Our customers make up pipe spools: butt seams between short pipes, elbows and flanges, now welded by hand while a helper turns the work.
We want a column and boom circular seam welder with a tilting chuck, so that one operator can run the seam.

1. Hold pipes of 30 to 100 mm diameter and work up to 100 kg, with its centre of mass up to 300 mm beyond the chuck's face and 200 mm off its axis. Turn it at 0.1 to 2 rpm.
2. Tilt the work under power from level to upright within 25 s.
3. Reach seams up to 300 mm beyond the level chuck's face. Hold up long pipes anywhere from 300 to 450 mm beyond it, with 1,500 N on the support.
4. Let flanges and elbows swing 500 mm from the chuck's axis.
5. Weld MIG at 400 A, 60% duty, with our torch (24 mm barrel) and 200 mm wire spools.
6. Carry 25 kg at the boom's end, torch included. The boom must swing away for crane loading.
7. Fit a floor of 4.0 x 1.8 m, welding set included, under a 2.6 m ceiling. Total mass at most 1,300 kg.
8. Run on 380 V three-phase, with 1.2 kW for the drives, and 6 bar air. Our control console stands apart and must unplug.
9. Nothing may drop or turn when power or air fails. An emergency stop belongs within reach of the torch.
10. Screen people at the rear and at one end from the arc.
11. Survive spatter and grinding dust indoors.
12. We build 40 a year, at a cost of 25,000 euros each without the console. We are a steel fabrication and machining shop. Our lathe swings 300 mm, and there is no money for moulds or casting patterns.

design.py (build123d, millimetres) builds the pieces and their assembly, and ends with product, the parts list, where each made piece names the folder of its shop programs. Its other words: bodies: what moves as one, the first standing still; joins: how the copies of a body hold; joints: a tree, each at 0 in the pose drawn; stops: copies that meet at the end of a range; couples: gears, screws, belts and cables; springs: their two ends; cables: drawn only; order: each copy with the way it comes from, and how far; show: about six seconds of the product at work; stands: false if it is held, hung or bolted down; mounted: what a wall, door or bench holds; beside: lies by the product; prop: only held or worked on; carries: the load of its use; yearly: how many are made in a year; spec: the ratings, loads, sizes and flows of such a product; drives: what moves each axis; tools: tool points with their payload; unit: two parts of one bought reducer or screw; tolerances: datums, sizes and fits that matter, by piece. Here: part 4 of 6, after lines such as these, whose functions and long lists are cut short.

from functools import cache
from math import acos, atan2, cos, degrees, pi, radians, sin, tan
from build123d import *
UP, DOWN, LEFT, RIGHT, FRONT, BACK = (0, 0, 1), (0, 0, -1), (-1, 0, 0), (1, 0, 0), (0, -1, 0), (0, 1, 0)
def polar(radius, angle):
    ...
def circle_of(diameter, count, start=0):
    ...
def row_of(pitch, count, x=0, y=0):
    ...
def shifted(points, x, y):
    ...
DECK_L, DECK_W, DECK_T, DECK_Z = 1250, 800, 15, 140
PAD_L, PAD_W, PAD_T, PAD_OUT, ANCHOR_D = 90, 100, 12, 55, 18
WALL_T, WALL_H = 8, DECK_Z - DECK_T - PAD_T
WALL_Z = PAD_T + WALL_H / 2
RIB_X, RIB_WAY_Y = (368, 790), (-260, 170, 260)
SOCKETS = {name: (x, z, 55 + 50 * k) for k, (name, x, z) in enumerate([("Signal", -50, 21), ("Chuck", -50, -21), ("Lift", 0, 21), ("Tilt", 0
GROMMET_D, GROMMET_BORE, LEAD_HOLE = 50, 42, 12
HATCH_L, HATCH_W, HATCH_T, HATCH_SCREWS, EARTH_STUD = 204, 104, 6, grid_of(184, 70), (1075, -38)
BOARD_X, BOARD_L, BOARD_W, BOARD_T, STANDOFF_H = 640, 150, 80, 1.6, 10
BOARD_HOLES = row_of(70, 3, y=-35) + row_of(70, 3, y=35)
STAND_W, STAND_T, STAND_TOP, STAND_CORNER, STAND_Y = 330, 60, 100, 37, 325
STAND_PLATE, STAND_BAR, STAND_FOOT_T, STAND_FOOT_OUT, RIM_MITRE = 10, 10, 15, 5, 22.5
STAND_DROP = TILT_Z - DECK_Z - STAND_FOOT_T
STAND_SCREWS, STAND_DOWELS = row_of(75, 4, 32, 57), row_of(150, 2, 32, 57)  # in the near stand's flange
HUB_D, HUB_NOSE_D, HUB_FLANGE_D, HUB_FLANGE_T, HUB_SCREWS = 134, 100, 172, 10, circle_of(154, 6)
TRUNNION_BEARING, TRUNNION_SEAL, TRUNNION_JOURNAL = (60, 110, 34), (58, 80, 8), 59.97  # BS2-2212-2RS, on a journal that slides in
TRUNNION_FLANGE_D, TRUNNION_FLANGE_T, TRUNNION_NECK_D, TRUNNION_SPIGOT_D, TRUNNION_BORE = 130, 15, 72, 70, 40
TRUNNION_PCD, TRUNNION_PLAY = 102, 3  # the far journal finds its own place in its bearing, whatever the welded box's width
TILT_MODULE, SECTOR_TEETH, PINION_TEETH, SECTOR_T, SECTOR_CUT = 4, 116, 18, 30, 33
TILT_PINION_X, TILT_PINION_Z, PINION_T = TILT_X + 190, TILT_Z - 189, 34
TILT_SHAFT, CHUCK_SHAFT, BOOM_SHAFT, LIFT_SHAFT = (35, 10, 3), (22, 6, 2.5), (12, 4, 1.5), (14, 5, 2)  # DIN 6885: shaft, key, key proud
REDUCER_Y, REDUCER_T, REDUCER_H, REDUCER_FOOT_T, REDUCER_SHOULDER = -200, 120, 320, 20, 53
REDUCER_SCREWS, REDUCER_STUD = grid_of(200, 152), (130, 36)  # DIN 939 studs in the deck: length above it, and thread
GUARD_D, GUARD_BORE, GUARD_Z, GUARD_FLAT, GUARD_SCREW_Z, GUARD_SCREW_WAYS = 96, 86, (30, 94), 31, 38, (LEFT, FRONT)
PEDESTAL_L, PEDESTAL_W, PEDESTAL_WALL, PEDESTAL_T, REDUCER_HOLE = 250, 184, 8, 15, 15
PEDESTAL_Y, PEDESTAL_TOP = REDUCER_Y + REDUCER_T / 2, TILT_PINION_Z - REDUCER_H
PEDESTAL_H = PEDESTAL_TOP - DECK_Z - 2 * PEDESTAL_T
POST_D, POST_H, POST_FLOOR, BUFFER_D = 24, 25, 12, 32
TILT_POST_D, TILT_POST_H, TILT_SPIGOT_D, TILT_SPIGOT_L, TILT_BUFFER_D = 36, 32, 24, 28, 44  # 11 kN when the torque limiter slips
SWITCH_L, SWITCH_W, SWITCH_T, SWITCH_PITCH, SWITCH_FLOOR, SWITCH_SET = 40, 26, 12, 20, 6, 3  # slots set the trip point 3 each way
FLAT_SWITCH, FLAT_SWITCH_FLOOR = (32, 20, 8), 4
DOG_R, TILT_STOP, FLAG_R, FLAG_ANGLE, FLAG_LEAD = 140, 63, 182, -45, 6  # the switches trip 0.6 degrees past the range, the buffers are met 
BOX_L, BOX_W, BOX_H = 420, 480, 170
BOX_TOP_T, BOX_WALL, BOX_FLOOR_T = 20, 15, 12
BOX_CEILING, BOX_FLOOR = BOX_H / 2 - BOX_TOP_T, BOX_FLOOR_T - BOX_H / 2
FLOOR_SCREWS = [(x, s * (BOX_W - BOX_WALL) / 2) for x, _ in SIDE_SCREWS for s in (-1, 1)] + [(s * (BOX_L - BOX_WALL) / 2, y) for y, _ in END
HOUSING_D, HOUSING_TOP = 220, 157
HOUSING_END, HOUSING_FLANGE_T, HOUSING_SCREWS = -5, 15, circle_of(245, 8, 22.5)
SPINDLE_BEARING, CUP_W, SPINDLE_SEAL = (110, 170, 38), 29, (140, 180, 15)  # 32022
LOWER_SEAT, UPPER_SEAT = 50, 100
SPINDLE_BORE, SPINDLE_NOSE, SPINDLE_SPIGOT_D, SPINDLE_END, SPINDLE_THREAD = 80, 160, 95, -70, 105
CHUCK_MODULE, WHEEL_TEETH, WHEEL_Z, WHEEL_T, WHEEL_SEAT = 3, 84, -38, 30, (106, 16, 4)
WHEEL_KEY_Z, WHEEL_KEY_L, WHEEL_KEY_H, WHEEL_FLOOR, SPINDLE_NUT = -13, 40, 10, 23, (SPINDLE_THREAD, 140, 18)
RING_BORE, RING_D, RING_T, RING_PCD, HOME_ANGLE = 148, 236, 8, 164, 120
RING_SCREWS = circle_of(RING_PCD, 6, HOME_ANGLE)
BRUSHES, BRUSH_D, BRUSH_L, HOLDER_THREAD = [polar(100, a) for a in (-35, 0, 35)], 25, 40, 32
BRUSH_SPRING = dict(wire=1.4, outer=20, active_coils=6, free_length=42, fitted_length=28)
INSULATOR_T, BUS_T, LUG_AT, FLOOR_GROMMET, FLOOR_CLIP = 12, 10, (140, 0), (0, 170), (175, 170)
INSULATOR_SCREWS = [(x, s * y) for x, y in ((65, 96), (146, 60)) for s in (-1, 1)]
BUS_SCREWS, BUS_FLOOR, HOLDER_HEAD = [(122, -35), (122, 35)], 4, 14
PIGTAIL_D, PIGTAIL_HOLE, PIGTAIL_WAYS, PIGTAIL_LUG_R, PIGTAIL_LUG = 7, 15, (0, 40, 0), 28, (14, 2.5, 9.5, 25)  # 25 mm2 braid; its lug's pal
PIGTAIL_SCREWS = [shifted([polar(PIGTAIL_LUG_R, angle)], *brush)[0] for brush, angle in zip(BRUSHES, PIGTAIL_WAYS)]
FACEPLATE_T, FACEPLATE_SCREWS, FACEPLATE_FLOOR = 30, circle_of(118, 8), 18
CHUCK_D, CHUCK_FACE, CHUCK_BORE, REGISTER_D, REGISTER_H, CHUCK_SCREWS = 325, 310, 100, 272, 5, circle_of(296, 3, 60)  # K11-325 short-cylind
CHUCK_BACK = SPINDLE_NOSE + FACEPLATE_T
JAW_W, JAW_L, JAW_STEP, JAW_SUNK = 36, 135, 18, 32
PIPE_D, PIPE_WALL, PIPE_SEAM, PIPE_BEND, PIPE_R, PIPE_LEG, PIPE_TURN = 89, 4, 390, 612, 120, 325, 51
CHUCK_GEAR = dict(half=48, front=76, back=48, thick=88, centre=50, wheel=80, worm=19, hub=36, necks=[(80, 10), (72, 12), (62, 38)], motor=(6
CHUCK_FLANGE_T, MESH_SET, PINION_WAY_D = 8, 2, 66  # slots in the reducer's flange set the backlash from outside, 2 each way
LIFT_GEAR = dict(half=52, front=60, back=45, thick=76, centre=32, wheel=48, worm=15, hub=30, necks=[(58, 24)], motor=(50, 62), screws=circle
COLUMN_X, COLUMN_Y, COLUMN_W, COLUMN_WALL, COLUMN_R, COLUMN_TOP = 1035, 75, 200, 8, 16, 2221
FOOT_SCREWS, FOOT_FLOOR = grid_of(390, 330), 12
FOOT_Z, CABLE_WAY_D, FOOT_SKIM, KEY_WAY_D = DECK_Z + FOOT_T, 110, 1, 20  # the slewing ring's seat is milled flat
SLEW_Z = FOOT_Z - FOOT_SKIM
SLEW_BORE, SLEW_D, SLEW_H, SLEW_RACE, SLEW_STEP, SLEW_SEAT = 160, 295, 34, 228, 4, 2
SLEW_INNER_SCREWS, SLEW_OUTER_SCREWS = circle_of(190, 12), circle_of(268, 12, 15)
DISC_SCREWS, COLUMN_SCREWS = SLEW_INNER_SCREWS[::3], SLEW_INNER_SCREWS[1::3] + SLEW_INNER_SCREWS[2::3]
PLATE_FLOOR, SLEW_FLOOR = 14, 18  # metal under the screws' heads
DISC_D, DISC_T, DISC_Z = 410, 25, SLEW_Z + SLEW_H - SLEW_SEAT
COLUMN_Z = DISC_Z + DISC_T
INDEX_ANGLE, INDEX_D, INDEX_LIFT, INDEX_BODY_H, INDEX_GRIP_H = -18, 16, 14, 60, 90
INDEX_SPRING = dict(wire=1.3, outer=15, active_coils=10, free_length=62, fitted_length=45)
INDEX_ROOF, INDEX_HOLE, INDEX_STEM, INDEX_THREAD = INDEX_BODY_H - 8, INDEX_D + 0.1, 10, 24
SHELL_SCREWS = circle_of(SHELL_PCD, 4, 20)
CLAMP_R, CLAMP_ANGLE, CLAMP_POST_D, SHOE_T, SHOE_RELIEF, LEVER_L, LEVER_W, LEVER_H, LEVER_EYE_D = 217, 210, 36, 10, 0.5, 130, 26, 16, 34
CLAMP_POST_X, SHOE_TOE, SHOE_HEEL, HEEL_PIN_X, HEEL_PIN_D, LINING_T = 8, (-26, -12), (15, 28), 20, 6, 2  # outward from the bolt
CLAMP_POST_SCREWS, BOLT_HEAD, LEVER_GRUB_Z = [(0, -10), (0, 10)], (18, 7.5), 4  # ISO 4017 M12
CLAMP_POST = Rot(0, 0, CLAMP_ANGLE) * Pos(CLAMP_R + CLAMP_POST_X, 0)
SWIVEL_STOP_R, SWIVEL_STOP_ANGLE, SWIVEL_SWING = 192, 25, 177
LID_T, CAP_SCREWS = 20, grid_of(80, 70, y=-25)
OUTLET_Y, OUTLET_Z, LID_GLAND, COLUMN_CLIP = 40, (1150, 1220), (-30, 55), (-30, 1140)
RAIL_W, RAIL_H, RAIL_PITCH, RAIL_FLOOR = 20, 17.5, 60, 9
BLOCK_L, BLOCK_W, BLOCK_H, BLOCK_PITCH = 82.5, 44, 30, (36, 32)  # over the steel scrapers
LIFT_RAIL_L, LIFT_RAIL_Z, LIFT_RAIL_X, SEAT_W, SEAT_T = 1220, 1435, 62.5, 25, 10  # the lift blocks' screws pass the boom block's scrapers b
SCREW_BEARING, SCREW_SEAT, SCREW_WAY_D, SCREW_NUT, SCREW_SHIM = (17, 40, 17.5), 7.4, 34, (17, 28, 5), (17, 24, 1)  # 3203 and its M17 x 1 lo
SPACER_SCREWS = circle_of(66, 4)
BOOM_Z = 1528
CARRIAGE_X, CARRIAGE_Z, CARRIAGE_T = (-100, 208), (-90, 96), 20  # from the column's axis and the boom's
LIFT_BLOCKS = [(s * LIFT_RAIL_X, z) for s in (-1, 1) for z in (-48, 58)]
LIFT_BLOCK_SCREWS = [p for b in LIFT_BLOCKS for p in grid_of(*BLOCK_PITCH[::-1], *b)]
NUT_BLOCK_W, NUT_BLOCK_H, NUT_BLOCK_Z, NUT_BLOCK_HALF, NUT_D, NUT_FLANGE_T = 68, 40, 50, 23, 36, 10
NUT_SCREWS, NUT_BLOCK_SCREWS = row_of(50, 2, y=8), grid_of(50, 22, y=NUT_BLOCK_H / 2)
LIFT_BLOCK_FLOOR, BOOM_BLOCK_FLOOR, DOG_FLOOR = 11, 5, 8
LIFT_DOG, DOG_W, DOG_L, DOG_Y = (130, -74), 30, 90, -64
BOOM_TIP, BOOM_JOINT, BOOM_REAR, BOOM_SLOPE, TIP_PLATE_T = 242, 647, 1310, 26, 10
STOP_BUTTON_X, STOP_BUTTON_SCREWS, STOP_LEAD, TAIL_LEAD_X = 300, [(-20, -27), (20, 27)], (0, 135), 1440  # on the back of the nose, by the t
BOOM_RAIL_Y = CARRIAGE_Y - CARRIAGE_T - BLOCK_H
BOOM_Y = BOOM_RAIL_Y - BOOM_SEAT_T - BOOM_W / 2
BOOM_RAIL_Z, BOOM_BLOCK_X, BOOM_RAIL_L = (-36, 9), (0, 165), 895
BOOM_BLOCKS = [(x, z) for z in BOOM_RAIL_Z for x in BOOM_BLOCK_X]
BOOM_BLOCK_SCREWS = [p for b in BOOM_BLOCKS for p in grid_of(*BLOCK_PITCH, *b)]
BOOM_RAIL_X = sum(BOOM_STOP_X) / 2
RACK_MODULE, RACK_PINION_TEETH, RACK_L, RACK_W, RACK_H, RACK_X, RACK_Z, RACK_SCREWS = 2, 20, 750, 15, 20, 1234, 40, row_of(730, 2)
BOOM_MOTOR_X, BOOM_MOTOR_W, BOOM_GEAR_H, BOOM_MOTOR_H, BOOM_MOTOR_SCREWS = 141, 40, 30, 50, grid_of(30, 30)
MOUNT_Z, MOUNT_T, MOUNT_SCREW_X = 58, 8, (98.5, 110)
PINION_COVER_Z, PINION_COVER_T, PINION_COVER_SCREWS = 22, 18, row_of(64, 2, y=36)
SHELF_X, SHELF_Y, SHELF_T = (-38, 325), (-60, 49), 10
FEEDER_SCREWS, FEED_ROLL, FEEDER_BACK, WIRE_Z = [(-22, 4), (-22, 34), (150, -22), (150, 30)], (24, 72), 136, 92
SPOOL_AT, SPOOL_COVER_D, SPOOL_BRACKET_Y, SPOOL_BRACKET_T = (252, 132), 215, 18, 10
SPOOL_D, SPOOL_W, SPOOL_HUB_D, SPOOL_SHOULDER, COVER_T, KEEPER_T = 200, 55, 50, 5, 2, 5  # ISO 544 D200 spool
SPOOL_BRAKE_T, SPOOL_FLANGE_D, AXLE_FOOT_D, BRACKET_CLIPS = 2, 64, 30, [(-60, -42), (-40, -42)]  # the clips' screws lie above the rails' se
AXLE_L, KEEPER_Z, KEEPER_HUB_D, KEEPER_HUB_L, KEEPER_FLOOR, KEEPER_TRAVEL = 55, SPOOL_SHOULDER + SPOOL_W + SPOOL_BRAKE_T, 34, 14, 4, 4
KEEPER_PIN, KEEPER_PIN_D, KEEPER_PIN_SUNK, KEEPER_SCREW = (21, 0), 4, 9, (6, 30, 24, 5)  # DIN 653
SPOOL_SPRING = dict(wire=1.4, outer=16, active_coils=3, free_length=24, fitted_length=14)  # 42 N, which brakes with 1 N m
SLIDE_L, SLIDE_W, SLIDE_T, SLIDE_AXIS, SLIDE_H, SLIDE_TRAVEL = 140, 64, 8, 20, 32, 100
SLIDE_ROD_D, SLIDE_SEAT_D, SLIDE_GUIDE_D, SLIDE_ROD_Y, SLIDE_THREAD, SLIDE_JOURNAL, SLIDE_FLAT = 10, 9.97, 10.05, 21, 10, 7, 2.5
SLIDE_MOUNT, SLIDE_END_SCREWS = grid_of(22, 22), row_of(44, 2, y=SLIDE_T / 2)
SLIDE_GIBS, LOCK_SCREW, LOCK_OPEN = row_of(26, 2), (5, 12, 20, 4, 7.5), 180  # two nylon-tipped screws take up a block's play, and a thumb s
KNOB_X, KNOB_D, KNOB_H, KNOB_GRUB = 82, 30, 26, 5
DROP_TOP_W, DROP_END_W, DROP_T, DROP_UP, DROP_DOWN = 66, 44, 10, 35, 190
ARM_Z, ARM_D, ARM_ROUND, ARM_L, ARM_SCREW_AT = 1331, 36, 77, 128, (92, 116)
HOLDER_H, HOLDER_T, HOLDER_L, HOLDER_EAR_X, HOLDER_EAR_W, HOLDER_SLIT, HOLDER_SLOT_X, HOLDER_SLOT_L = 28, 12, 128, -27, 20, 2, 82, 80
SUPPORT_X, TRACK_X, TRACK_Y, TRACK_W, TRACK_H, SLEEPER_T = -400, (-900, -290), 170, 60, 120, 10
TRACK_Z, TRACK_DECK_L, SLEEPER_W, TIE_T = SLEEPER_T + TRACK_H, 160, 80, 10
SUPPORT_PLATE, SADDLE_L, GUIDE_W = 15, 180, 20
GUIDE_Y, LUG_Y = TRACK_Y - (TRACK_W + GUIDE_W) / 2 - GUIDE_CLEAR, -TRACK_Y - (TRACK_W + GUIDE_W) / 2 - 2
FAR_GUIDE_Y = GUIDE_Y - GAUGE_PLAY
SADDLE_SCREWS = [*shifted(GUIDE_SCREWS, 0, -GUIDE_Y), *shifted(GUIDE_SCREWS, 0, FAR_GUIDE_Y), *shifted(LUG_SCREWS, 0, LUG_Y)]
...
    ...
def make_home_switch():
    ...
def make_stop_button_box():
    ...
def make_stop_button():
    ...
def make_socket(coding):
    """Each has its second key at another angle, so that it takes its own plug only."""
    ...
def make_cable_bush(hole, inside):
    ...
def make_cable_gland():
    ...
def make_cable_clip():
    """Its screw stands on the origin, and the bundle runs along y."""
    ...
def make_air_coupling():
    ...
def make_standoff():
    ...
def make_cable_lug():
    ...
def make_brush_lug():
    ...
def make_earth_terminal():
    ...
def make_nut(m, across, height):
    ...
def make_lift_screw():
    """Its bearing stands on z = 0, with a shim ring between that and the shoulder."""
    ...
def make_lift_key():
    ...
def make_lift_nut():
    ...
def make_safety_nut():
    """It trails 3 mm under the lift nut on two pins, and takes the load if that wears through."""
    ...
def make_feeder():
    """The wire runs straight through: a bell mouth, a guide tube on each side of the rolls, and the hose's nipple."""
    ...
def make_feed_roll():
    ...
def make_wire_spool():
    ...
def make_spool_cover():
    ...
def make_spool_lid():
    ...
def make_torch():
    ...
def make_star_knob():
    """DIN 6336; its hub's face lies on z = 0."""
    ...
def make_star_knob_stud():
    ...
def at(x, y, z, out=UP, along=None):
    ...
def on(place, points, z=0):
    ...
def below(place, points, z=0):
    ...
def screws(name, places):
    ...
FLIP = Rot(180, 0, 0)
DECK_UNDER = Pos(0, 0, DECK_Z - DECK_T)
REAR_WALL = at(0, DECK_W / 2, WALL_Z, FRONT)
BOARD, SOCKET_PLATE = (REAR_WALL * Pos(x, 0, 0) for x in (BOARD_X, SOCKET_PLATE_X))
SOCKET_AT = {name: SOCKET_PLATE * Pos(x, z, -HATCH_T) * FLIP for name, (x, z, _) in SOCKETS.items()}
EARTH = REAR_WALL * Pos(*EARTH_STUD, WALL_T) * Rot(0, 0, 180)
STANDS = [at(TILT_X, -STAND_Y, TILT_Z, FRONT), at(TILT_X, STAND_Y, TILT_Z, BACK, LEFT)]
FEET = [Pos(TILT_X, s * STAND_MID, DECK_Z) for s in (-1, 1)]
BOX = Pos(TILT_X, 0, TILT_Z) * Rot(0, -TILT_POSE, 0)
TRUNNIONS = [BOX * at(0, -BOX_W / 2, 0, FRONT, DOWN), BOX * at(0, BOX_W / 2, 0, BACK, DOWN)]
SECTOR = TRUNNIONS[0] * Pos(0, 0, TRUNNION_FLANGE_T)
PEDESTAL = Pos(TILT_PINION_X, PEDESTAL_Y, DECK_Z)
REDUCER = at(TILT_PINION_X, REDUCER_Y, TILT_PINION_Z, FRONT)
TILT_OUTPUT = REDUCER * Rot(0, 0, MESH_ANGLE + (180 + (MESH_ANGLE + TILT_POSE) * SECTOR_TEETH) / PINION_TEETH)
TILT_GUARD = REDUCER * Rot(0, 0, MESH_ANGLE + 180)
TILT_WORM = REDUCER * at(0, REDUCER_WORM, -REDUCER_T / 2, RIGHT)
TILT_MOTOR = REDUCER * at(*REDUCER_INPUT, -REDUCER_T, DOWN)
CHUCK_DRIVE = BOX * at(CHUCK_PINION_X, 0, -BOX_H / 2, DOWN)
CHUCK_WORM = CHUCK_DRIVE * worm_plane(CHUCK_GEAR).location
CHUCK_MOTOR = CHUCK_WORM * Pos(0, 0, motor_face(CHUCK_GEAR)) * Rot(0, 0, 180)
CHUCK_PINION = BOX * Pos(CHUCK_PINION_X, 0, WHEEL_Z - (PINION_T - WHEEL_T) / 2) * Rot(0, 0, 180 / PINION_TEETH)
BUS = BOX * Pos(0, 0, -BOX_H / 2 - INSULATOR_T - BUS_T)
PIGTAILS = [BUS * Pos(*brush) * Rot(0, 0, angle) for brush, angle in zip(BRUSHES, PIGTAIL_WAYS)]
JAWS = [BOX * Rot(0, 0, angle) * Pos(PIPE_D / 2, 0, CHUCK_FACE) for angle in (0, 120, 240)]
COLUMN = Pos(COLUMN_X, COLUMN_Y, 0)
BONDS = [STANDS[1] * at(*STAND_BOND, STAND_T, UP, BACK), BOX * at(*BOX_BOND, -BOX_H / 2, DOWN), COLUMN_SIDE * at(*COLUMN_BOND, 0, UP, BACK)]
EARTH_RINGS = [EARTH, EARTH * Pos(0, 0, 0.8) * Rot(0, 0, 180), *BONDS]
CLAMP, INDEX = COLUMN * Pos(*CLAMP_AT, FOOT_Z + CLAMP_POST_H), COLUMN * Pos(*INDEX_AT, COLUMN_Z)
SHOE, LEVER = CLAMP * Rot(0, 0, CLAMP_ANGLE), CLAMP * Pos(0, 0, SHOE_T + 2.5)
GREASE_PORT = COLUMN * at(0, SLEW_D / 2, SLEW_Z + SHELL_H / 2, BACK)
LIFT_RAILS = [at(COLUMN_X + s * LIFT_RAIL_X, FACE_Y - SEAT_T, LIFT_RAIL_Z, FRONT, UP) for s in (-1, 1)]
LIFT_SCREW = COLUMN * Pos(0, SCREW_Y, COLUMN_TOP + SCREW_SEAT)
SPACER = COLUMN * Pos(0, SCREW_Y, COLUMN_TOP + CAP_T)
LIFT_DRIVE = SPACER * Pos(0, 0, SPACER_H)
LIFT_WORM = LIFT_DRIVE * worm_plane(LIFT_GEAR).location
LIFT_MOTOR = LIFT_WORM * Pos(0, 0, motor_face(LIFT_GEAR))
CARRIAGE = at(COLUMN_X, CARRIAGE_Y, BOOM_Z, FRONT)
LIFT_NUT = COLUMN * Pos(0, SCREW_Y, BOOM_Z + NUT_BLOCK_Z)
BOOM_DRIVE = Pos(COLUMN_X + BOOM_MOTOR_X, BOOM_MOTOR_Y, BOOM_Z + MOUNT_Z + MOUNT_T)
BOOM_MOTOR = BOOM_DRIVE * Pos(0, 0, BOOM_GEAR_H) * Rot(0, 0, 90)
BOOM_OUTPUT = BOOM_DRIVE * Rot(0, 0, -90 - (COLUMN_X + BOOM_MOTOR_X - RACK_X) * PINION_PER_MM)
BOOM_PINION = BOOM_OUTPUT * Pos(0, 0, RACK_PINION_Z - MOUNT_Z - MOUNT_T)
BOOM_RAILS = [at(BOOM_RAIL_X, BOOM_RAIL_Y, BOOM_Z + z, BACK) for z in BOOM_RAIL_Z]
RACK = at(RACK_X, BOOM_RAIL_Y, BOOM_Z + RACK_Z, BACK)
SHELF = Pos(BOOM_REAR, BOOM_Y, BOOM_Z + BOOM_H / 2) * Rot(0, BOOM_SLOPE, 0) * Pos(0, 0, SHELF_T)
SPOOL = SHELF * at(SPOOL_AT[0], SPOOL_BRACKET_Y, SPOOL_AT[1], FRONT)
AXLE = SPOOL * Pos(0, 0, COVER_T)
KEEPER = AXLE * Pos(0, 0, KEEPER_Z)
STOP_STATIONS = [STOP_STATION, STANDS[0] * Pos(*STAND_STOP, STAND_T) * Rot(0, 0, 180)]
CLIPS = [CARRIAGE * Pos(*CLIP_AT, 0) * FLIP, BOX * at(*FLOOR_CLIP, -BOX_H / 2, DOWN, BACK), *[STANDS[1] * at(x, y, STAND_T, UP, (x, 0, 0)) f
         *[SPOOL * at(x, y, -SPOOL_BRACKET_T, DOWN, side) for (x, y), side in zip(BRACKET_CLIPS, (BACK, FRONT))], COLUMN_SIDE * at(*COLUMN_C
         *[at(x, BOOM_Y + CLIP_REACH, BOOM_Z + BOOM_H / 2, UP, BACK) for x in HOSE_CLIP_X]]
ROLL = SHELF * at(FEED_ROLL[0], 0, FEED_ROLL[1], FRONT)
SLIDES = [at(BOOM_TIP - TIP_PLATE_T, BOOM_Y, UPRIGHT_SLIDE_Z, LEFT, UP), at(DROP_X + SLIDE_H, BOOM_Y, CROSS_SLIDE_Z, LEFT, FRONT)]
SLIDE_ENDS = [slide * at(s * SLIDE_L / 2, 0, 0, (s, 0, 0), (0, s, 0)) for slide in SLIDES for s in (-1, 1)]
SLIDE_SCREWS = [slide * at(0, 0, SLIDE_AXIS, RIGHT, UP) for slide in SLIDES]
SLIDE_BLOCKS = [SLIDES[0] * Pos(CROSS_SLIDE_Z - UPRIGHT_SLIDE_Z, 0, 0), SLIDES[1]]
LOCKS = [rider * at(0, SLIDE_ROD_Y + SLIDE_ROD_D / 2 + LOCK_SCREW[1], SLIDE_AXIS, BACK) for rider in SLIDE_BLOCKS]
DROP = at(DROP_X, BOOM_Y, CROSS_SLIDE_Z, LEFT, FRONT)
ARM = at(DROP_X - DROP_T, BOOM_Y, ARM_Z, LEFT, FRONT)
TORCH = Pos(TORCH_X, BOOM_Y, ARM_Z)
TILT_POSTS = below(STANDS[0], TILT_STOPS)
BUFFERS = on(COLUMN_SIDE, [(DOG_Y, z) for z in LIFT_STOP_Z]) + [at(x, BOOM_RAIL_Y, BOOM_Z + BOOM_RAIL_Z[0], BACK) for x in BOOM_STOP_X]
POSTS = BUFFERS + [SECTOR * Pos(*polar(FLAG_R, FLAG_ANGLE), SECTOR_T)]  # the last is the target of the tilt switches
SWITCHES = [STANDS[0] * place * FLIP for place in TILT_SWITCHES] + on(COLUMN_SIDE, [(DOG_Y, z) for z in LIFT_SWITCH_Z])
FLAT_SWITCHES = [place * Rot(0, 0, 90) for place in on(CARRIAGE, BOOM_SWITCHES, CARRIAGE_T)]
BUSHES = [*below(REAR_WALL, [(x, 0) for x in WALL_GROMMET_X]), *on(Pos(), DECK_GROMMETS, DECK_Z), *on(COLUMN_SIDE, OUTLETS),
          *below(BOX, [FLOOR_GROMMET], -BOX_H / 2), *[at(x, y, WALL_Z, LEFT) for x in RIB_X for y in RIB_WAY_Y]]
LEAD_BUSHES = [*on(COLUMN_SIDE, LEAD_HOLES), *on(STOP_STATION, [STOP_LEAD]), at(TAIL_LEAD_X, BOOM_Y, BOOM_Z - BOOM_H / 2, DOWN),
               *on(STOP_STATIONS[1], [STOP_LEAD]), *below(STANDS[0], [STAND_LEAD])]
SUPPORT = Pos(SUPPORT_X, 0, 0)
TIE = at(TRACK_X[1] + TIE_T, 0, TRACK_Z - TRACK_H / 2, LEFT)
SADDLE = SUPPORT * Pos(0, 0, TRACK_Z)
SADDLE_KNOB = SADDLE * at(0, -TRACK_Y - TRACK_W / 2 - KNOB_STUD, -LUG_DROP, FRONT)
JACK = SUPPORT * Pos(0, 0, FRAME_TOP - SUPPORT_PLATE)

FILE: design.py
VEE = SUPPORT * at(0, 0, HEAD_Z + 2 * SUPPORT_PLATE, RIGHT)
SOURCE = Pos(*SOURCE_AT, 0)
VALVE = at(*BOTTLE_AT, VALVE_Z, VALVE_WAY, UP)
FENCES = [at(FENCE_X[0] + FENCE_TUBE[0], FENCE_Y[1] + FENCE_TUBE[1] / 2, 0), at(FENCE_X[1] + FENCE_TUBE[1] / 2, FENCE_Y[1] - FENCE_TUBE[0], 0, UP, FRONT)]
FENCE_FEET = [f * Pos(x, 0, 0) for f, span in zip(FENCES, FENCE_SPANS) for x in (-FENCE_TUBE[0] / 2, span + FENCE_TUBE[0] / 2)]

# Screws: size, and the body of each copy
SCREWS = {
    "Board screw": ("ISO4762 M3x6", ["frame"] * 6),
    "Hatch screw": ("ISO4762 M6x12", ["frame"] * 8),
    "Earth screw": ("ISO4762 M6x20", ["frame"]),
    "Bond screw": ("ISO4762 M6x10", ["frame", "tilt", "swivel"]),
    "Stand screw": ("ISO4762 M12x30", ["frame"] * 4),
    "Trunnion housing screw": ("ISO4762 M8x20", ["frame"] * 12),
    "Tilt pinion screw, thread lock": ("ISO4762 M12x25", ["tilt pinion"]),
    "Guard set screw, thread lock": ("ISO4026 M5x6", ["frame"] * 2),
    "Sector screw": ("ISO4762 M12x60", ["tilt"] * 6),
    "Trunnion screw": ("ISO4762 M12x30", ["tilt"] * 6),
    "Spindle housing screw": ("ISO4762 M10x25", ["tilt"] * 8),
    "Box floor screw": ("ISO10642 M6x20", ["tilt"] * 12),
    "Chuck reducer screw": ("ISO4762 M8x20", ["tilt"] * 4),
    "Insulator screw": ("ISO4762 M8x25", ["tilt"] * 4),
    "Bus screw": ("ISO4762 M5x12", ["tilt"] * 2),
    "Lug screw": ("ISO4762 M8x12", ["tilt"]),
    "Brush lug screw": ("ISO4762 M6x12", ["tilt"] * 3),
    "Chuck pinion screw, thread lock": ("ISO4762 M8x20", ["chuck pinion"]),
    "Faceplate screw": ("ISO4762 M8x30", ["chuck"] * 8),
    "Chuck screw": ("ISO4762 M16x30", ["chuck"] * 3),
    "Current ring screw": ("ISO4762 M6x30", ["chuck"] * 5),
    "Home mark screw": ("ISO4762 M6x35", ["chuck"]),
    "Foot screw": ("ISO4762 M12x25", ["frame"] * 4),
    "Slewing ring screw": ("ISO4762 M10x30", ["frame"] * 16),
    "Disc screw": ("ISO4762 M10x30", ["swivel"] * 4),
    "Column screw": ("ISO4762 M10x60", ["swivel"] * 8),
    "Clamp post screw": ("ISO4762 M8x25", ["frame"] * 2),
    "Lever set screw": ("ISO4026 M5x8", ["swivel clamp"]),
    "Lift rail screw": ("ISO4762 M5x16", ["swivel"] * 42),
    "Cap screw": ("ISO4762 M10x30", ["swivel"] * 4),
    "Spacer screw": ("ISO4762 M5x20", ["swivel"] * 4),
    "Lift reducer screw": ("ISO4762 M5x12", ["swivel"] * 4),
    "Stop button screw": ("ISO4762 M4x12", ["boom"] * 2 + ["frame"] * 2),
    "Lift block screw": ("ISO4762 M5x16", ["lift"] * 16),
    "Boom block screw": ("ISO4762 M5x10", ["lift"] * 16),
    "Nut housing screw": ("ISO4762 M6x20", ["lift"] * 4),
    "Lift nut screw": ("ISO4762 M6x20", ["lift"] * 2),
    "Dog screw": ("ISO4762 M12x25", ["lift"]),
    "Pinion cover screw": ("ISO4762 M4x25", ["lift"] * 2),
    "Clip screw": ("ISO4762 M6x10", ["lift", "tilt", "frame", "frame", "boom", "boom", "swivel", "boom", "boom"]),
    "Motor mount screw": ("ISO4762 M6x16", ["lift"] * 2),
    "Boom gear screw": ("ISO10642 M4x16", ["lift"] * 4),
    "Boom pinion screw, thread lock": ("ISO7380 M4x10", ["boom pinion"]),
    "Boom rail screw": ("ISO4762 M5x16", ["boom"] * 30),
    "Rack screw": ("ISO4762 M5x16", ["boom"] * 2),
    "Feeder screw": ("ISO4762 M6x16", ["boom"] * 4),
    "Spool axle screw": ("ISO4762 M12x25", ["boom"]),
    "Slide mount screw": ("ISO10642 M5x16", ["boom"] * 4 + ["torch height"] * 4 + ["torch cross"] * 4),
    "Slide end screw": ("ISO4762 M4x16", ["boom"] * 4 + ["torch height"] * 4),
    "Knob set screw": ("ISO4026 M4x6", ["height knob", "cross knob"]),
    "Arm screw": ("ISO4762 M10x25", ["torch cross"]),
    "Holder screw": ("ISO4762 M6x20", ["torch cross"] * 2),
    "Torch clamp screw": ("ISO4762 M5x20", ["torch cross"]),
    "Stop post screw": ("ISO4762 M8x20", ["swivel"] * 2 + ["boom"] * 2 + ["tilt"]),
    "Switch screw": ("ISO4762 M4x12", ["frame"] * 4 + ["swivel"] * 4 + ["lift"] * 4),
    "Saddle screw": ("ISO10642 M8x25", ["saddle"] * 6),
    "Support frame screw": ("ISO4762 M10x25", ["saddle"] * 4),
    "Jack mount screw": ("ISO10642 M8x25", ["saddle"] * 4),
    "Adapter screw": ("ISO10642 M8x30", ["jack"]),
    "Cylinder screw": ("ISO4762 M10x20", ["jack"] * 4),
    "Guide post screw": ("ISO10642 M8x35", ["air lift"] * 2),
    "Piston rod screw": ("ISO10642 M12x30", ["air lift"]),
    "Vee block screw": ("ISO10642 M8x25", ["air lift"] * 2),
    "Vee plate screw": ("ISO4762 M8x20", ["air lift"] * 2),
}


def each(places, piece):
    return [place * piece for place in places]


if __name__ == "__main__":
    rail_block = make_rail_block()
    assembly = Compound(children=[
        DECK_UNDER * make_deck_plate(),  # Deck plate-1
        at(0, WALL_T - DECK_W / 2, WALL_Z, FRONT) * make_front_wall(),  # Front wall-1
        REAR_WALL * make_rear_wall(),  # Rear wall-1
        *each([at(x, 0, WALL_Z, RIGHT) for x in (0, DECK_L - WALL_T)], make_end_wall()),  # End wall
        *each([at(x, 0, WALL_Z, RIGHT) for x in RIB_X], make_deck_rib()),  # Deck rib
        *each([at(x, s * (DECK_W - PAD_W) / 2, 0, UP, way) for x, way in ((0, LEFT), (DECK_L, RIGHT)) for s in (-1, 1)], make_anchor_pad()),  # Anchor pad
        SOCKET_PLATE * Pos(0, 0, -HATCH_T) * make_socket_plate(),  # Socket plate-1
        SOCKET_AT["Signal"] * make_socket(SOCKETS["Signal"][2]),  # Signal socket-1
        SOCKET_AT["Chuck"] * make_socket(SOCKETS["Chuck"][2]),  # Chuck socket-1
        SOCKET_AT["Lift"] * make_socket(SOCKETS["Lift"][2]),  # Lift socket-1
        SOCKET_AT["Tilt"] * make_socket(SOCKETS["Tilt"][2]),  # Tilt socket-1
        SOCKET_AT["Boom"] * make_socket(SOCKETS["Boom"][2]),  # Boom socket-1
        SOCKET_AT["Feeder"] * make_socket(SOCKETS["Feeder"][2]),  # Feeder socket-1
        *each(BUSHES, make_cable_bush(GROMMET_D, GROMMET_BORE)),  # Cable grommet
        *each(LEAD_BUSHES, make_cable_bush(LEAD_HOLE, 8)),  # Lead grommet
        COLUMN * Pos(0, 0, DECK_Z) * FLIP * make_cable_bush(CABLE_WAY_D, 100),  # Riser grommet-1
        *each(EARTH_RINGS, make_earth_terminal()),  # Earth terminal
        *screws("Bond screw", [b * Pos(0, 0, 0.8) for b in BONDS]),  # Bond screw
        *screws("Earth screw", [EARTH * Pos(0, 0, 1.6)]),  # Earth screw
        EARTH * Pos(0, 0, -WALL_T) * FLIP * make_nut(6, 10, 5.2),  # Earth nut-1
        BOARD * Pos(0, 0, -HATCH_T) * make_board_hatch(),  # Board hatch-1
        *screws("Hatch screw", [p for hatch in (BOARD, SOCKET_PLATE) for p in below(hatch, HATCH_SCREWS, -HATCH_T)]),  # Hatch screw
        *each(on(BOARD, BOARD_HOLES), make_standoff()),  # Standoff
        BOARD * Pos(0, 0, STANDOFF_H) * make_junction_board(),  # Junction board-1
        *screws("Board screw", on(BOARD, BOARD_HOLES, STANDOFF_H + BOARD_T)),  # Board screw

        FEET[0] * make_flanged_stand_foot(),  # Flanged stand foot-1
        FEET[1] * make_stand_foot(),  # Stand foot-1
        STANDS[0] * make_stand_switch_plate(),  # Stand switch plate-1
        STANDS[1] * make_stand_inner_plate(),  # Stand inner plate-1
        STANDS[0] * Pos(0, 0, STAND_T - STAND_PLATE) * make_stand_outer_plate(),  # Stand outer plate-1
        STANDS[1] * Pos(0, 0, STAND_T - STAND_PLATE) * make_stand_rear_plate(),  # Stand rear plate-1
        *each([s * at(x * STAND_W / 2, -STAND_DROP, STAND_T / 2, out, BACK) for s in STANDS for x, out in ((-1, UP), (1, DOWN))], make_stand_edge_bar()),  # Stand edge bar
        *each([s * at(x * STAND_W / 2, STAND_TOP - STAND_CORNER, STAND_T / 2, out, (-x, 1, 0)) for s in STANDS for x, out in ((-1, UP), (1, DOWN))], make_stand_corner_bar()),  # Stand corner bar
        *each([s * Pos(STAND_CORNER - STAND_W / 2, STAND_TOP, STAND_T / 2) for s in STANDS], make_stand_top_bar()),  # Stand top bar
        *screws("Stand screw", on(FEET[0], STAND_SCREWS, STAND_FOOT_T)),  # Stand screw
        *each(on(FEET[0], STAND_DOWELS, -DECK_T), make_pin(10, 30)),  # Stand dowel
        *each(STANDS, make_trunnion_housing()),  # Trunnion housing
        *screws("Trunnion housing screw", [p for s in STANDS for p in below(s, HUB_SCREWS, -HUB_FLANGE_T)]),  # Trunnion housing screw
        *each(STANDS, make_bearing_outer(*TRUNNION_BEARING)),  # Trunnion bearing outer ring
        *each(STANDS, make_bearing_inner(*TRUNNION_BEARING)),  # Trunnion bearing inner ring
        *each([s * FLIP for s in STANDS], make_bore_circlip()),  # Bore circlip
        STANDS[0] * Pos(0, 0, TRUNNION_BEARING[2]) * make_shaft_circlip(),  # Shaft circlip-1
        *each([s * Pos(0, 0, STAND_T) * FLIP for s in STANDS], make_shaft_seal(*TRUNNION_SEAL)),  # Trunnion seal
        *each(POSTS, make_stop_post()),  # Stop post
        *screws("Stop post screw", [p * Pos(0, 0, POST_FLOOR) for p in POSTS]),  # Stop post screw
        *each(BUFFERS, make_ring(POST_D - 0.6, BUFFER_D, POST_H)),  # Buffer
        *each(TILT_POSTS, make_tilt_stop()),  # Tilt stop
        SECTOR * Pos(DOG_R, 0, SECTOR_T) * make_tilt_dog(),  # Tilt dog-1
        *each(TILT_POSTS, make_ring(TILT_POST_D - 0.6, TILT_BUFFER_D, TILT_POST_H)),  # Tilt buffer
        *each(SWITCHES, make_limit_switch()),  # Limit switch
        *each(FLAT_SWITCHES, make_boom_limit_switch()),  # Boom limit switch
        *screws("Switch screw", [p for row, floor in ((SWITCHES, SWITCH_FLOOR), (FLAT_SWITCHES, FLAT_SWITCH_FLOOR)) for s in row for p in on(s, row_of(SWITCH_PITCH, 2), floor)]),  # Switch screw

        PEDESTAL * make_pedestal_foot(),  # Pedestal foot-1
        *each([PEDESTAL * at(0, y, PEDESTAL_T + PEDESTAL_H / 2, BACK) for y in (-PEDESTAL_W / 2, PEDESTAL_W / 2 - PEDESTAL_WALL)], make_pedestal_cheek()),  # Pedestal cheek
        *each([PEDESTAL * at(x, 0, PEDESTAL_T + PEDESTAL_H / 2, RIGHT) for x in (-PEDESTAL_L / 2, PEDESTAL_L / 2 - PEDESTAL_WALL)], make_pedestal_end()),  # Pedestal end
        PEDESTAL * Pos(0, 0, PEDESTAL_T + PEDESTAL_H) * make_pedestal_top(),  # Pedestal top-1
        REDUCER * make_tilt_reducer_case(),  # Tilt reducer case-1
        TILT_OUTPUT * make_tilt_reducer_output(),  # Tilt reducer output-1
        TILT_WORM * make_tilt_reducer_worm(),  # Tilt reducer worm-1
        TILT_MOTOR * make_tilt_motor_stator(),  # Tilt motor stator-1
        TILT_MOTOR * make_tilt_motor_rotor(),  # Tilt motor rotor-1

        *each(on(PEDESTAL, REDUCER_SCREWS, PEDESTAL_TOP - DECK_Z + REDUCER_FOOT_T), make_ring(13, 24, 2.5)),  # Foot washer
        *each(on(PEDESTAL, REDUCER_SCREWS, -DECK_T), make_pin(12, DECK_T + REDUCER_STUD[0])),  # Tilt reducer stud
        *each(on(PEDESTAL, REDUCER_SCREWS, PEDESTAL_TOP - DECK_Z + REDUCER_FOOT_T + 2.5), make_nut(12, 18, 10.8)),  # Tilt reducer nut
        TILT_OUTPUT * Pos(0, 0, REDUCER_SHOULDER) * make_tilt_pinion(),  # Tilt pinion-1
        TILT_OUTPUT * Pos(0, 0, REDUCER_SHOULDER + PINION_T) * make_ring(13.5, 44, 4),  # Tilt pinion washer-1
        *screws("Tilt pinion screw, thread lock", [TILT_OUTPUT * Pos(0, 0, REDUCER_SHOULDER + PINION_T + 4)]),  # Tilt pinion screw, thread lock
        TILT_GUARD * make_tilt_pinion_guard(),  # Tilt pinion guard-1
        *screws("Guard set screw, thread lock", [TILT_GUARD * at(0, 0, GUARD_SCREW_Z, out) * Pos(0, 0, (GUARD_BORE - 0.1) / 2 + 6) for out in GUARD_SCREW_WAYS]),  # Guard set screw, thread lock

        BOX * Pos(0, 0, BOX_CEILING) * make_box_top(),  # Box top-1
        *each([BOX * at(0, y, 0, FRONT) for y in (BOX_WALL - BOX_W / 2, BOX_W / 2)], make_box_side()),  # Box side
        *each([BOX * at(x, 0, 0, RIGHT) for x in (-BOX_L / 2, BOX_L / 2 - BOX_WALL)], make_box_end()),  # Box end
        BOX * Pos(0, 0, -BOX_H / 2) * make_box_floor(),  # Box floor-1
        *screws("Box floor screw", below(BOX, FLOOR_SCREWS, -BOX_H / 2)),  # Box floor screw
        TRUNNIONS[0] * make_drive_trunnion(),  # Drive trunnion-1
        TRUNNIONS[1] * make_hollow_trunnion(),  # Hollow trunnion-1
        SECTOR * make_tilt_sector(),  # Tilt sector-1
        *screws("Sector screw", on(SECTOR, circle_of(TRUNNION_PCD, 6), SECTOR_T)),  # Sector screw
        *screws("Trunnion screw", on(TRUNNIONS[1], circle_of(TRUNNION_PCD, 6), TRUNNION_FLANGE_T)),  # Trunnion screw
        BOX * make_spindle_housing(),  # Spindle housing-1
        *screws("Spindle housing screw", below(BOX, HOUSING_SCREWS, BOX_CEILING - HOUSING_FLANGE_T)),  # Spindle housing screw
        *each([BOX * Pos(0, 0, UPPER_SEAT), BOX * Pos(0, 0, LOWER_SEAT) * FLIP], make_spindle_bearing_cup()),  # Spindle bearing outer ring
        *each([BOX * Pos(0, 0, UPPER_SEAT), BOX * Pos(0, 0, LOWER_SEAT) * FLIP], make_spindle_bearing_cone()),  # Spindle bearing inner ring
        *each([BOX * Pos(0, 0, HOUSING_TOP) * FLIP, BOX * Pos(0, 0, HOUSING_END)], make_shaft_seal(*SPINDLE_SEAL)),  # Spindle seal
        BOX * make_spindle(),  # Spindle-1
        BOX * at(WHEEL_SEAT[0] / 2 + WHEEL_SEAT[2], 0, WHEEL_KEY_Z, RIGHT, UP) * make_wheel_key(),  # Spindle key-1
        BOX * Pos(0, 0, WHEEL_Z) * make_spindle_gear(),  # Spindle gear-1
        BOX * Pos(0, 0, WHEEL_Z) * FLIP * make_lock_nut(*SPINDLE_NUT),  # Spindle lock nut-1
        BOX * Pos(0, 0, WHEEL_Z - RING_T) * make_current_ring(),  # Current ring-1
        *screws("Home mark screw", on(BOX, RING_SCREWS[:1], WHEEL_Z + WHEEL_FLOOR)),  # Home mark screw
        *screws("Current ring screw", on(BOX, RING_SCREWS[1:], WHEEL_Z + WHEEL_FLOOR)),  # Current ring screw
        BOX * Pos(*RING_SCREWS[0], -BOX_H / 2) * make_home_switch(),  # Home switch-1
        BUS * Pos(0, 0, BUS_T) * make_brush_insulator(),  # Brush insulator-1
        *each(below(BUS, INSULATOR_SCREWS, BUS_T), make_ring(8.4, 16, 1.6)),  # Insulator washer
        *screws("Insulator screw", below(BUS, INSULATOR_SCREWS, BUS_T - 1.6)),  # Insulator screw
        BUS * make_bus_plate(),  # Bus plate-1
        *each(on(BUS, BRUSHES), make_brush_holder()),  # Brush holder
        *each(on(BOX, BRUSHES, WHEEL_Z - RING_T - BRUSH_L - BRUSH_SPRING["fitted_length"]), make_brush_spring()),  # Brush spring
        *each(on(BOX, BRUSHES, WHEEL_Z - RING_T - BRUSH_L), make_pin(BRUSH_D, BRUSH_L)),  # Current brush
        *each([p * Pos(PIGTAIL_LUG_R, 0, 0) * FLIP for p in PIGTAILS], make_brush_lug()),  # Brush lug
        *screws("Brush lug screw", below(BUS, PIGTAIL_SCREWS, -PIGTAIL_LUG[1])),  # Brush lug screw
        BUS * Pos(*LUG_AT, 0) * FLIP * make_cable_lug(),  # Cable lug-1
        *screws("Lug screw", below(BUS, [LUG_AT], -4)),  # Lug screw
        *screws("Bus screw", on(BUS, BUS_SCREWS, BUS_T + BUS_FLOOR)),  # Bus screw
        CHUCK_DRIVE * make_chuck_reducer_case(),  # Chuck reducer case-1
        CHUCK_DRIVE * Rot(0, 0, -180 / PINION_TEETH) * make_chuck_worm_wheel(),  # Chuck reducer output-1
        CHUCK_WORM * make_worm(CHUCK_GEAR),  # Chuck reducer worm-1
        CHUCK_MOTOR * make_servo_stator(*CHUCK_GEAR["motor"]),  # Chuck motor stator-1
        CHUCK_MOTOR * make_servo_rotor(*CHUCK_GEAR["motor"]),  # Chuck motor rotor-1
        *each(on(CHUCK_DRIVE, CHUCK_GEAR["screws"], CHUCK_FLANGE_T), make_ring(8.4, 16, 1.6)),  # Chuck reducer washer
        *screws("Chuck reducer screw", on(CHUCK_DRIVE, CHUCK_GEAR["screws"], CHUCK_FLANGE_T + 1.6)),  # Chuck reducer screw
        CHUCK_PINION * make_chuck_pinion(),  # Chuck pinion-1
        CHUCK_PINION * Pos(0, 0, PINION_T) * make_ring(9, 28, 3),  # Chuck pinion washer-1
        *screws("Chuck pinion screw, thread lock", [CHUCK_PINION * Pos(0, 0, PINION_T + 3)]),  # Chuck pinion screw, thread lock
        BOX * Pos(0, 0, SPINDLE_NOSE) * make_faceplate(),  # Faceplate-1
        *screws("Faceplate screw", on(BOX, FACEPLATE_SCREWS, SPINDLE_NOSE + FACEPLATE_FLOOR)),  # Faceplate screw
        BOX * Pos(0, 0, CHUCK_FACE) * make_chuck_body(),  # Chuck body-1
        BOX * Pos(0, 0, CHUCK_FACE - 75) * make_ring(130, 269, 75 - JAW_SUNK - 0.1),  # Chuck scroll-1
        *each(JAWS, make_chuck_jaw()),  # Chuck jaw
        *screws("Chuck screw", below(BOX, CHUCK_SCREWS, CHUCK_BACK - 12)),  # Chuck screw
        BOX * Rot(0, 0, PIPE_TURN) * make_workpiece(),  # Workpiece-1

        COLUMN * Pos(0, 0, DECK_Z) * make_foot_plate(),  # Foot plate-1
        *screws("Foot screw", on(COLUMN, FOOT_SCREWS, DECK_Z + FOOT_FLOOR)),  # Foot screw
        COLUMN * Pos(0, 0, SLEW_Z) * make_swivel_housing(),  # Swivel housing-1
        COLUMN * Pos(0, 0, SLEW_Z) * make_slewing_outer_ring(),  # Slewing bearing outer ring-1
        COLUMN * Pos(0, 0, SLEW_Z) * make_slewing_inner_ring(),  # Slewing bearing inner ring-1
        *screws("Slewing ring screw", below(COLUMN, SLEW_OUTER_SCREWS + SHELL_SCREWS, FOOT_Z - PLATE_FLOOR)),  # Slewing ring screw
        *screws("Disc screw", below(COLUMN, DISC_SCREWS, SLEW_Z + SLEW_H - SLEW_FLOOR)),  # Disc screw
        *screws("Column screw", below(COLUMN, COLUMN_SCREWS, SLEW_Z + SLEW_H - SLEW_FLOOR)),  # Column screw
        GREASE_PORT * make_grease_nipple(),  # Grease nipple-1
        *each([COLUMN * Pos(*polar(s * SWIVEL_STOP_R, SWIVEL_STOP_ANGLE), z) for s, z in ((1, FOOT_Z - 20), (-1, DISC_Z - 20))], make_pin(10, 40)),  # Swivel stop pin
        COLUMN * Pos(0, 0, DISC_Z) * make_swivel_disc(),  # Swivel disc-1
        COLUMN * Pos(0, 0, FOOT_Z) * CLAMP_POST * make_clamp_post(),  # Clamp post-1
        *screws("Clamp post screw", below(COLUMN * CLAMP_POST, CLAMP_POST_SCREWS, FOOT_Z - PLATE_FLOOR)),  # Clamp post screw
        SHOE * Pos(HEEL_PIN_X, 0, -11) * make_pin(HEEL_PIN_D, 20),  # Heel pin-1
        SHOE * make_clamp_shoe(),  # Clamp shoe-1
        SHOE * make_clamp_lining(),  # Clamp lining-1
        CLAMP * Pos(0, 0, SHOE_T) * make_ring(13, 24, 2.5),  # Clamp washer-1
        LEVER * make_clamp_bolt(),  # Clamp bolt-1
        LEVER * make_clamp_lever(),  # Clamp lever-1
        *screws("Lever set screw", [LEVER * at(0, BOLT_HEAD[0] / 2 + 8, LEVER_GRUB_Z, BACK)]),  # Lever set screw
        INDEX * make_index_body(),  # Index body-1
        INDEX * make_index_pin(),  # Index pin-1
        INDEX * Pos(0, 0, INDEX_ROOF - INDEX_SPRING["fitted_length"]) * make_index_spring(),  # Index spring-1
        INDEX * Pos(0, 0, INDEX_BODY_H) * make_index_grip(),  # Index grip-1
        COLUMN * Pos(0, 0, COLUMN_Z) * make_column_tube(),  # Column tube-1
        COLUMN * Pos(0, 0, COLUMN_Z) * make_column_foot(),  # Column foot-1
        COLUMN * Pos(0, 0, COLUMN_TOP - LID_T) * make_column_lid(),  # Column lid-1
        COLUMN * Pos(*LID_GLAND, COLUMN_TOP) * make_cable_gland(),  # Cable gland-1
        *each([r * Pos(0, 0, -SEAT_T) for r in LIFT_RAILS], make_lift_rail_seat()),  # Lift rail seat
        *each(LIFT_RAILS, make_profile_rail(LIFT_RAIL_L)),  # Lift rail
        *screws("Lift rail screw", [p for r in LIFT_RAILS for p in on(r, rail_holes(LIFT_RAIL_L), RAIL_FLOOR)]),  # Lift rail screw
        COLUMN * Pos(0, 0, COLUMN_TOP) * make_cap_plate(),  # Cap plate-1
        *screws("Cap screw", on(COLUMN, CAP_SCREWS, COLUMN_TOP + PLATE_FLOOR)),  # Cap screw
        LIFT_SCREW * make_bearing_outer(*SCREW_BEARING),  # Screw bearing outer ring-1
        LIFT_SCREW * make_bearing_inner(*SCREW_BEARING),  # Screw bearing inner ring-1
        LIFT_SCREW * make_lift_screw(),  # Lift lead screw-1
        LIFT_SCREW * FLIP * make_ring(*SCREW_SHIM),  # Screw shim ring-1
        LIFT_SCREW * Pos(0, 0, SCREW_BEARING[2]) * make_lock_nut(*SCREW_NUT),  # Screw lock nut-1
        LIFT_DRIVE * at(LIFT_SHAFT[0] / 2 + LIFT_SHAFT[2] - LIFT_SHAFT[1], 0, 30, RIGHT, UP) * make_lift_key(),  # Lift key-1
        SPACER * make_gearbox_spacer(),  # Gearbox spacer-1
        *screws("Spacer screw", below(SPACER, SPACER_SCREWS, -PLATE_FLOOR)),  # Spacer screw
        LIFT_DRIVE * make_lift_reducer_case(),  # Lift reducer case-1
        LIFT_DRIVE * make_lift_worm_wheel(),  # Lift reducer output-1
        LIFT_WORM * make_worm(LIFT_GEAR),  # Lift reducer worm-1
        LIFT_MOTOR * make_servo_stator(*LIFT_GEAR["motor"]),  # Lift motor stator-1
        LIFT_MOTOR * make_servo_rotor(*LIFT_GEAR["motor"]),  # Lift motor rotor-1
        *screws("Lift reducer screw", below(LIFT_DRIVE, LIFT_GEAR["screws"], -5)),  # Lift reducer screw

        *each([CARRIAGE * Pos(x, z, -BLOCK_H) * Rot(0, 0, 90) for x, z in LIFT_BLOCKS], rail_block),  # Lift block
        CARRIAGE * make_carriage_plate(),  # Carriage plate-1
        *screws("Lift block screw", on(CARRIAGE, LIFT_BLOCK_SCREWS, LIFT_BLOCK_FLOOR)),  # Lift block screw
        LIFT_NUT * make_nut_housing(),  # Nut housing-1
        *screws("Nut housing screw", on(CARRIAGE, shifted(NUT_BLOCK_SCREWS, 0, NUT_BLOCK_Z), CARRIAGE_T)),  # Nut housing screw
        LIFT_NUT * make_lift_nut(),  # Lift nut-1
        LIFT_NUT * make_safety_nut(),  # Safety nut-1
        *screws("Lift nut screw", below(LIFT_NUT, NUT_SCREWS, -NUT_FLANGE_T)),  # Lift nut screw
        CARRIAGE * Pos(*LIFT_DOG, 0) * FLIP * make_lift_dog(),  # Lift dog-1
        *screws("Dog screw", on(CARRIAGE, [LIFT_DOG], DOG_FLOOR)),  # Dog screw
        *each(CLIPS, make_cable_clip()),  # Cable clip
        *screws("Clip screw", [c * Pos(0, 0, 2) for c in CLIPS]),  # Clip screw
        *each(below(CARRIAGE, BOOM_BLOCKS, CARRIAGE_T + BLOCK_H), rail_block),  # Boom block
        *screws("Boom block screw", below(CARRIAGE, BOOM_BLOCK_SCREWS, CARRIAGE_T - BOOM_BLOCK_FLOOR)),  # Boom block screw
        BOOM_DRIVE * Pos(0, 0, -MOUNT_T) * make_boom_motor_mount(),  # Boom motor mount-1
        *screws("Motor mount screw", [CARRIAGE * at(x, MOUNT_Z + MOUNT_T, CARRIAGE_T / 2, BACK) for x in MOUNT_SCREW_X]),  # Motor mount screw
        BOOM_DRIVE * make_boom_gear_case(),  # Boom reducer case-1
        BOOM_OUTPUT * make_boom_gear_output(),  # Boom reducer output-1
        BOOM_MOTOR * make_servo_stator(BOOM_MOTOR_W, BOOM_MOTOR_H),  # Boom motor stator-1
        BOOM_MOTOR * make_servo_rotor(BOOM_MOTOR_W, BOOM_MOTOR_H),  # Boom motor rotor-1
        *screws("Boom gear screw", below(BOOM_DRIVE, BOOM_MOTOR_SCREWS, -MOUNT_T)),  # Boom gear screw
        BOOM_PINION * make_boom_pinion(),  # Boom pinion-1
        BOOM_PINION * FLIP * make_ring(4.3, 16, 1.5),  # Boom pinion washer-1
        *screws("Boom pinion screw, thread lock", below(BOOM_PINION, [(0, 0)], -1.5)),  # Boom pinion screw, thread lock
        CARRIAGE * Pos(BOOM_MOTOR_X, 0, 0) * make_boom_pinion_cover(),  # Boom pinion cover-1
        *screws("Pinion cover screw", below(CARRIAGE, shifted(PINION_COVER_SCREWS, BOOM_MOTOR_X, 0), -PINION_COVER_T)),  # Pinion cover screw

        Pos(BOOM_JOINT, BOOM_Y, BOOM_Z) * make_boom_tube(),  # Boom tube-1
        Pos(BOOM_TIP, BOOM_Y, BOOM_Z) * make_boom_nose(),  # Boom nose-1
        at(BOOM_TIP, BOOM_Y, BOOM_Z, LEFT, UP) * make_boom_tip_plate(),  # Boom tip plate-1
        *each(STOP_STATIONS, make_stop_button_box()),  # Emergency stop box
        *each(STOP_STATIONS, make_stop_button()),  # Emergency stop button
        *screws("Stop button screw", [p for s in STOP_STATIONS for p in on(s, STOP_BUTTON_SCREWS, SWITCH_FLOOR)]),  # Stop button screw
        at(BOOM_RAIL_X, BOOM_RAIL_Y, BOOM_Z, FRONT) * make_boom_rail_seat(),  # Boom rail seat-1
        *each(BOOM_RAILS, make_profile_rail(BOOM_RAIL_L)),  # Boom rail
        *screws("Boom rail screw", [p for r in BOOM_RAILS for p in on(r, rail_holes(BOOM_RAIL_L), RAIL_FLOOR)]),  # Boom rail screw
        RACK * make_boom_rack(),  # Boom rack-1
        *screws("Rack screw", on(RACK, RACK_SCREWS, RAIL_FLOOR)),  # Rack screw
        SHELF * Pos(0, 0, -SHELF_T) * make_feeder_shelf(),  # Feeder shelf-1
        SHELF * make_feeder(),  # Wire feeder-1
        ROLL * make_feed_roll(),  # Feed roll-1
        *screws("Feeder screw", on(SHELF, FEEDER_SCREWS, 8)),  # Feeder screw
        SPOOL * Pos(0, 0, -SPOOL_BRACKET_T) * make_spool_bracket(),  # Spool bracket-1
        SPOOL * make_spool_cover(),  # Spool cover-1
        SPOOL * make_spool_lid(),  # Spool lid-1
        AXLE * make_spool_axle(),  # Spool axle-1
        *screws("Spool axle screw", below(SPOOL, [(0, 0)], -SPOOL_BRACKET_T)),  # Spool axle screw
        AXLE * Pos(0, 0, SPOOL_SHOULDER) * make_wire_spool(),  # Wire spool-1
        AXLE * Pos(*KEEPER_PIN, AXLE_L - KEEPER_PIN_SUNK) * make_pin(KEEPER_PIN_D, 20),  # Keeper pin-1
        KEEPER * FLIP * make_ring(SPOOL_HUB_D + 2, SPOOL_FLANGE_D - 1, SPOOL_BRAKE_T + 0.5),  # Spool brake washer-1
        KEEPER * make_spool_keeper(),  # Spool keeper-1
        KEEPER * Pos(0, 0, KEEPER_FLOOR - KEEPER_HUB_L) * make_spool_spring(),  # Spool spring-1
        KEEPER * Pos(0, 0, KEEPER_FLOOR - KEEPER_HUB_L + SPOOL_SPRING["fitted_length"]) * make_thumb_screw(*KEEPER_SCREW),  # Keeper screw-1

        *each(SLIDES, make_slide_base()),  # Slide base
        *screws("Slide mount screw", [p for s in SLIDES for p in on(s, SLIDE_MOUNT, SLIDE_T)] + on(DROP, SLIDE_MOUNT, DROP_T)),  # Slide mount screw
        *each(SLIDE_ENDS, make_slide_end()),  # Slide end
        *screws("Slide end screw", [p for e in SLIDE_ENDS for p in on(e, SLIDE_END_SCREWS, SLIDE_T)]),  # Slide end screw
        *each([s * Pos(0, y, -SLIDE_L / 2 - SLIDE_T) for s in SLIDE_SCREWS for y in (-SLIDE_ROD_Y, SLIDE_ROD_Y)], make_pin(SLIDE_ROD_D, SLIDE_L + 2 * SLIDE_T)),  # Slide rod
        *each(SLIDE_BLOCKS, make_slide_block()),  # Slide block
        *each([rider * at(x, -SLIDE_ROD_Y - SLIDE_ROD_D / 2, SLIDE_AXIS, FRONT) for rider in SLIDE_BLOCKS for x, _ in SLIDE_GIBS], make_gib_screw()),  # Gib screw
        *each(LOCKS, make_thumb_screw(*LOCK_SCREW)),  # Slide lock
        *each(SLIDE_SCREWS, make_slide_screw()),  # Slide screw
        *each([s * Pos(0, 0, KNOB_X) for s in SLIDE_SCREWS], make_slide_knob()),  # Slide knob
        *screws("Knob set screw", [s * at(SLIDE_FLAT + 6, 0, KNOB_X + KNOB_GRUB, RIGHT) for s in SLIDE_SCREWS]),  # Knob set screw
        DROP * make_drop_plate(),  # Drop plate-1
        ARM * make_torch_arm(),  # Torch arm-1
        *screws("Arm screw", below(ARM, [(0, 0)], -DROP_T)),  # Arm screw
        TORCH * make_torch_holder(),  # Torch holder-1
        *screws("Holder screw", [ARM * at(HOLDER_T / 2, 0, z, RIGHT) for z in ARM_SCREW_AT]),  # Holder screw
        *screws("Torch clamp screw", [TORCH * at(HOLDER_EAR_X, -HOLDER_EAR_W / 2, 0, FRONT)]),  # Torch clamp screw
        TORCH * make_torch(),  # Torch-1

        *each(on(Pos(), [(TRACK_X[0] + SLEEPER_W / 2, 0), (TRACK_X[1] - SLEEPER_W / 2, 0)]), make_track_sleeper()),  # Track sleeper
        *each([at(sum(TRACK_X) / 2, -y * (TRACK_Y + TRACK_W / 2), TRACK_Z - TRACK_H / 2, (0, y, 0)) for y in (1, -1)], make_track_beam()),  # Track beam
        Pos(TRACK_X[0] + TRACK_DECK_L / 2, 0, TRACK_Z) * make_track_deck(),  # Track deck-1
        TIE * make_track_tie(),  # Track tie-1
        *each(below(TIE, AIR_INLETS), make_air_coupling()),  # Air coupling
        SADDLE * make_saddle_plate(),  # Saddle plate-1
        *each([SADDLE * Rot(0, 0, a) * Pos(0, y, 0) for a, y in ((180, GUIDE_Y), (0, FAR_GUIDE_Y))], make_saddle_guide()),  # Saddle guide
        SADDLE * Pos(0, LUG_Y, 0) * make_saddle_lug(),  # Saddle lug-1
        *screws("Saddle screw", on(SADDLE, SADDLE_SCREWS, SUPPORT_PLATE)),  # Saddle screw
        SADDLE_KNOB * make_star_knob(),  # Saddle clamp knob-1
        SADDLE_KNOB * make_star_knob_stud(),  # Saddle clamp stud-1
        SADDLE * Pos(0, 0, SUPPORT_PLATE) * make_support_base(),  # Support base-1

        *screws("Support frame screw", on(SUPPORT, FRAME_SCREWS, FRAME_Z)),  # Support frame screw
        *each([SUPPORT * Rot(0, 0, a) * Pos(0, -FRAME_L / 2, FRAME_Z) for a in (0, 180)], make_support_upright()),  # Support upright
        JACK * make_support_top(),  # Support top-1
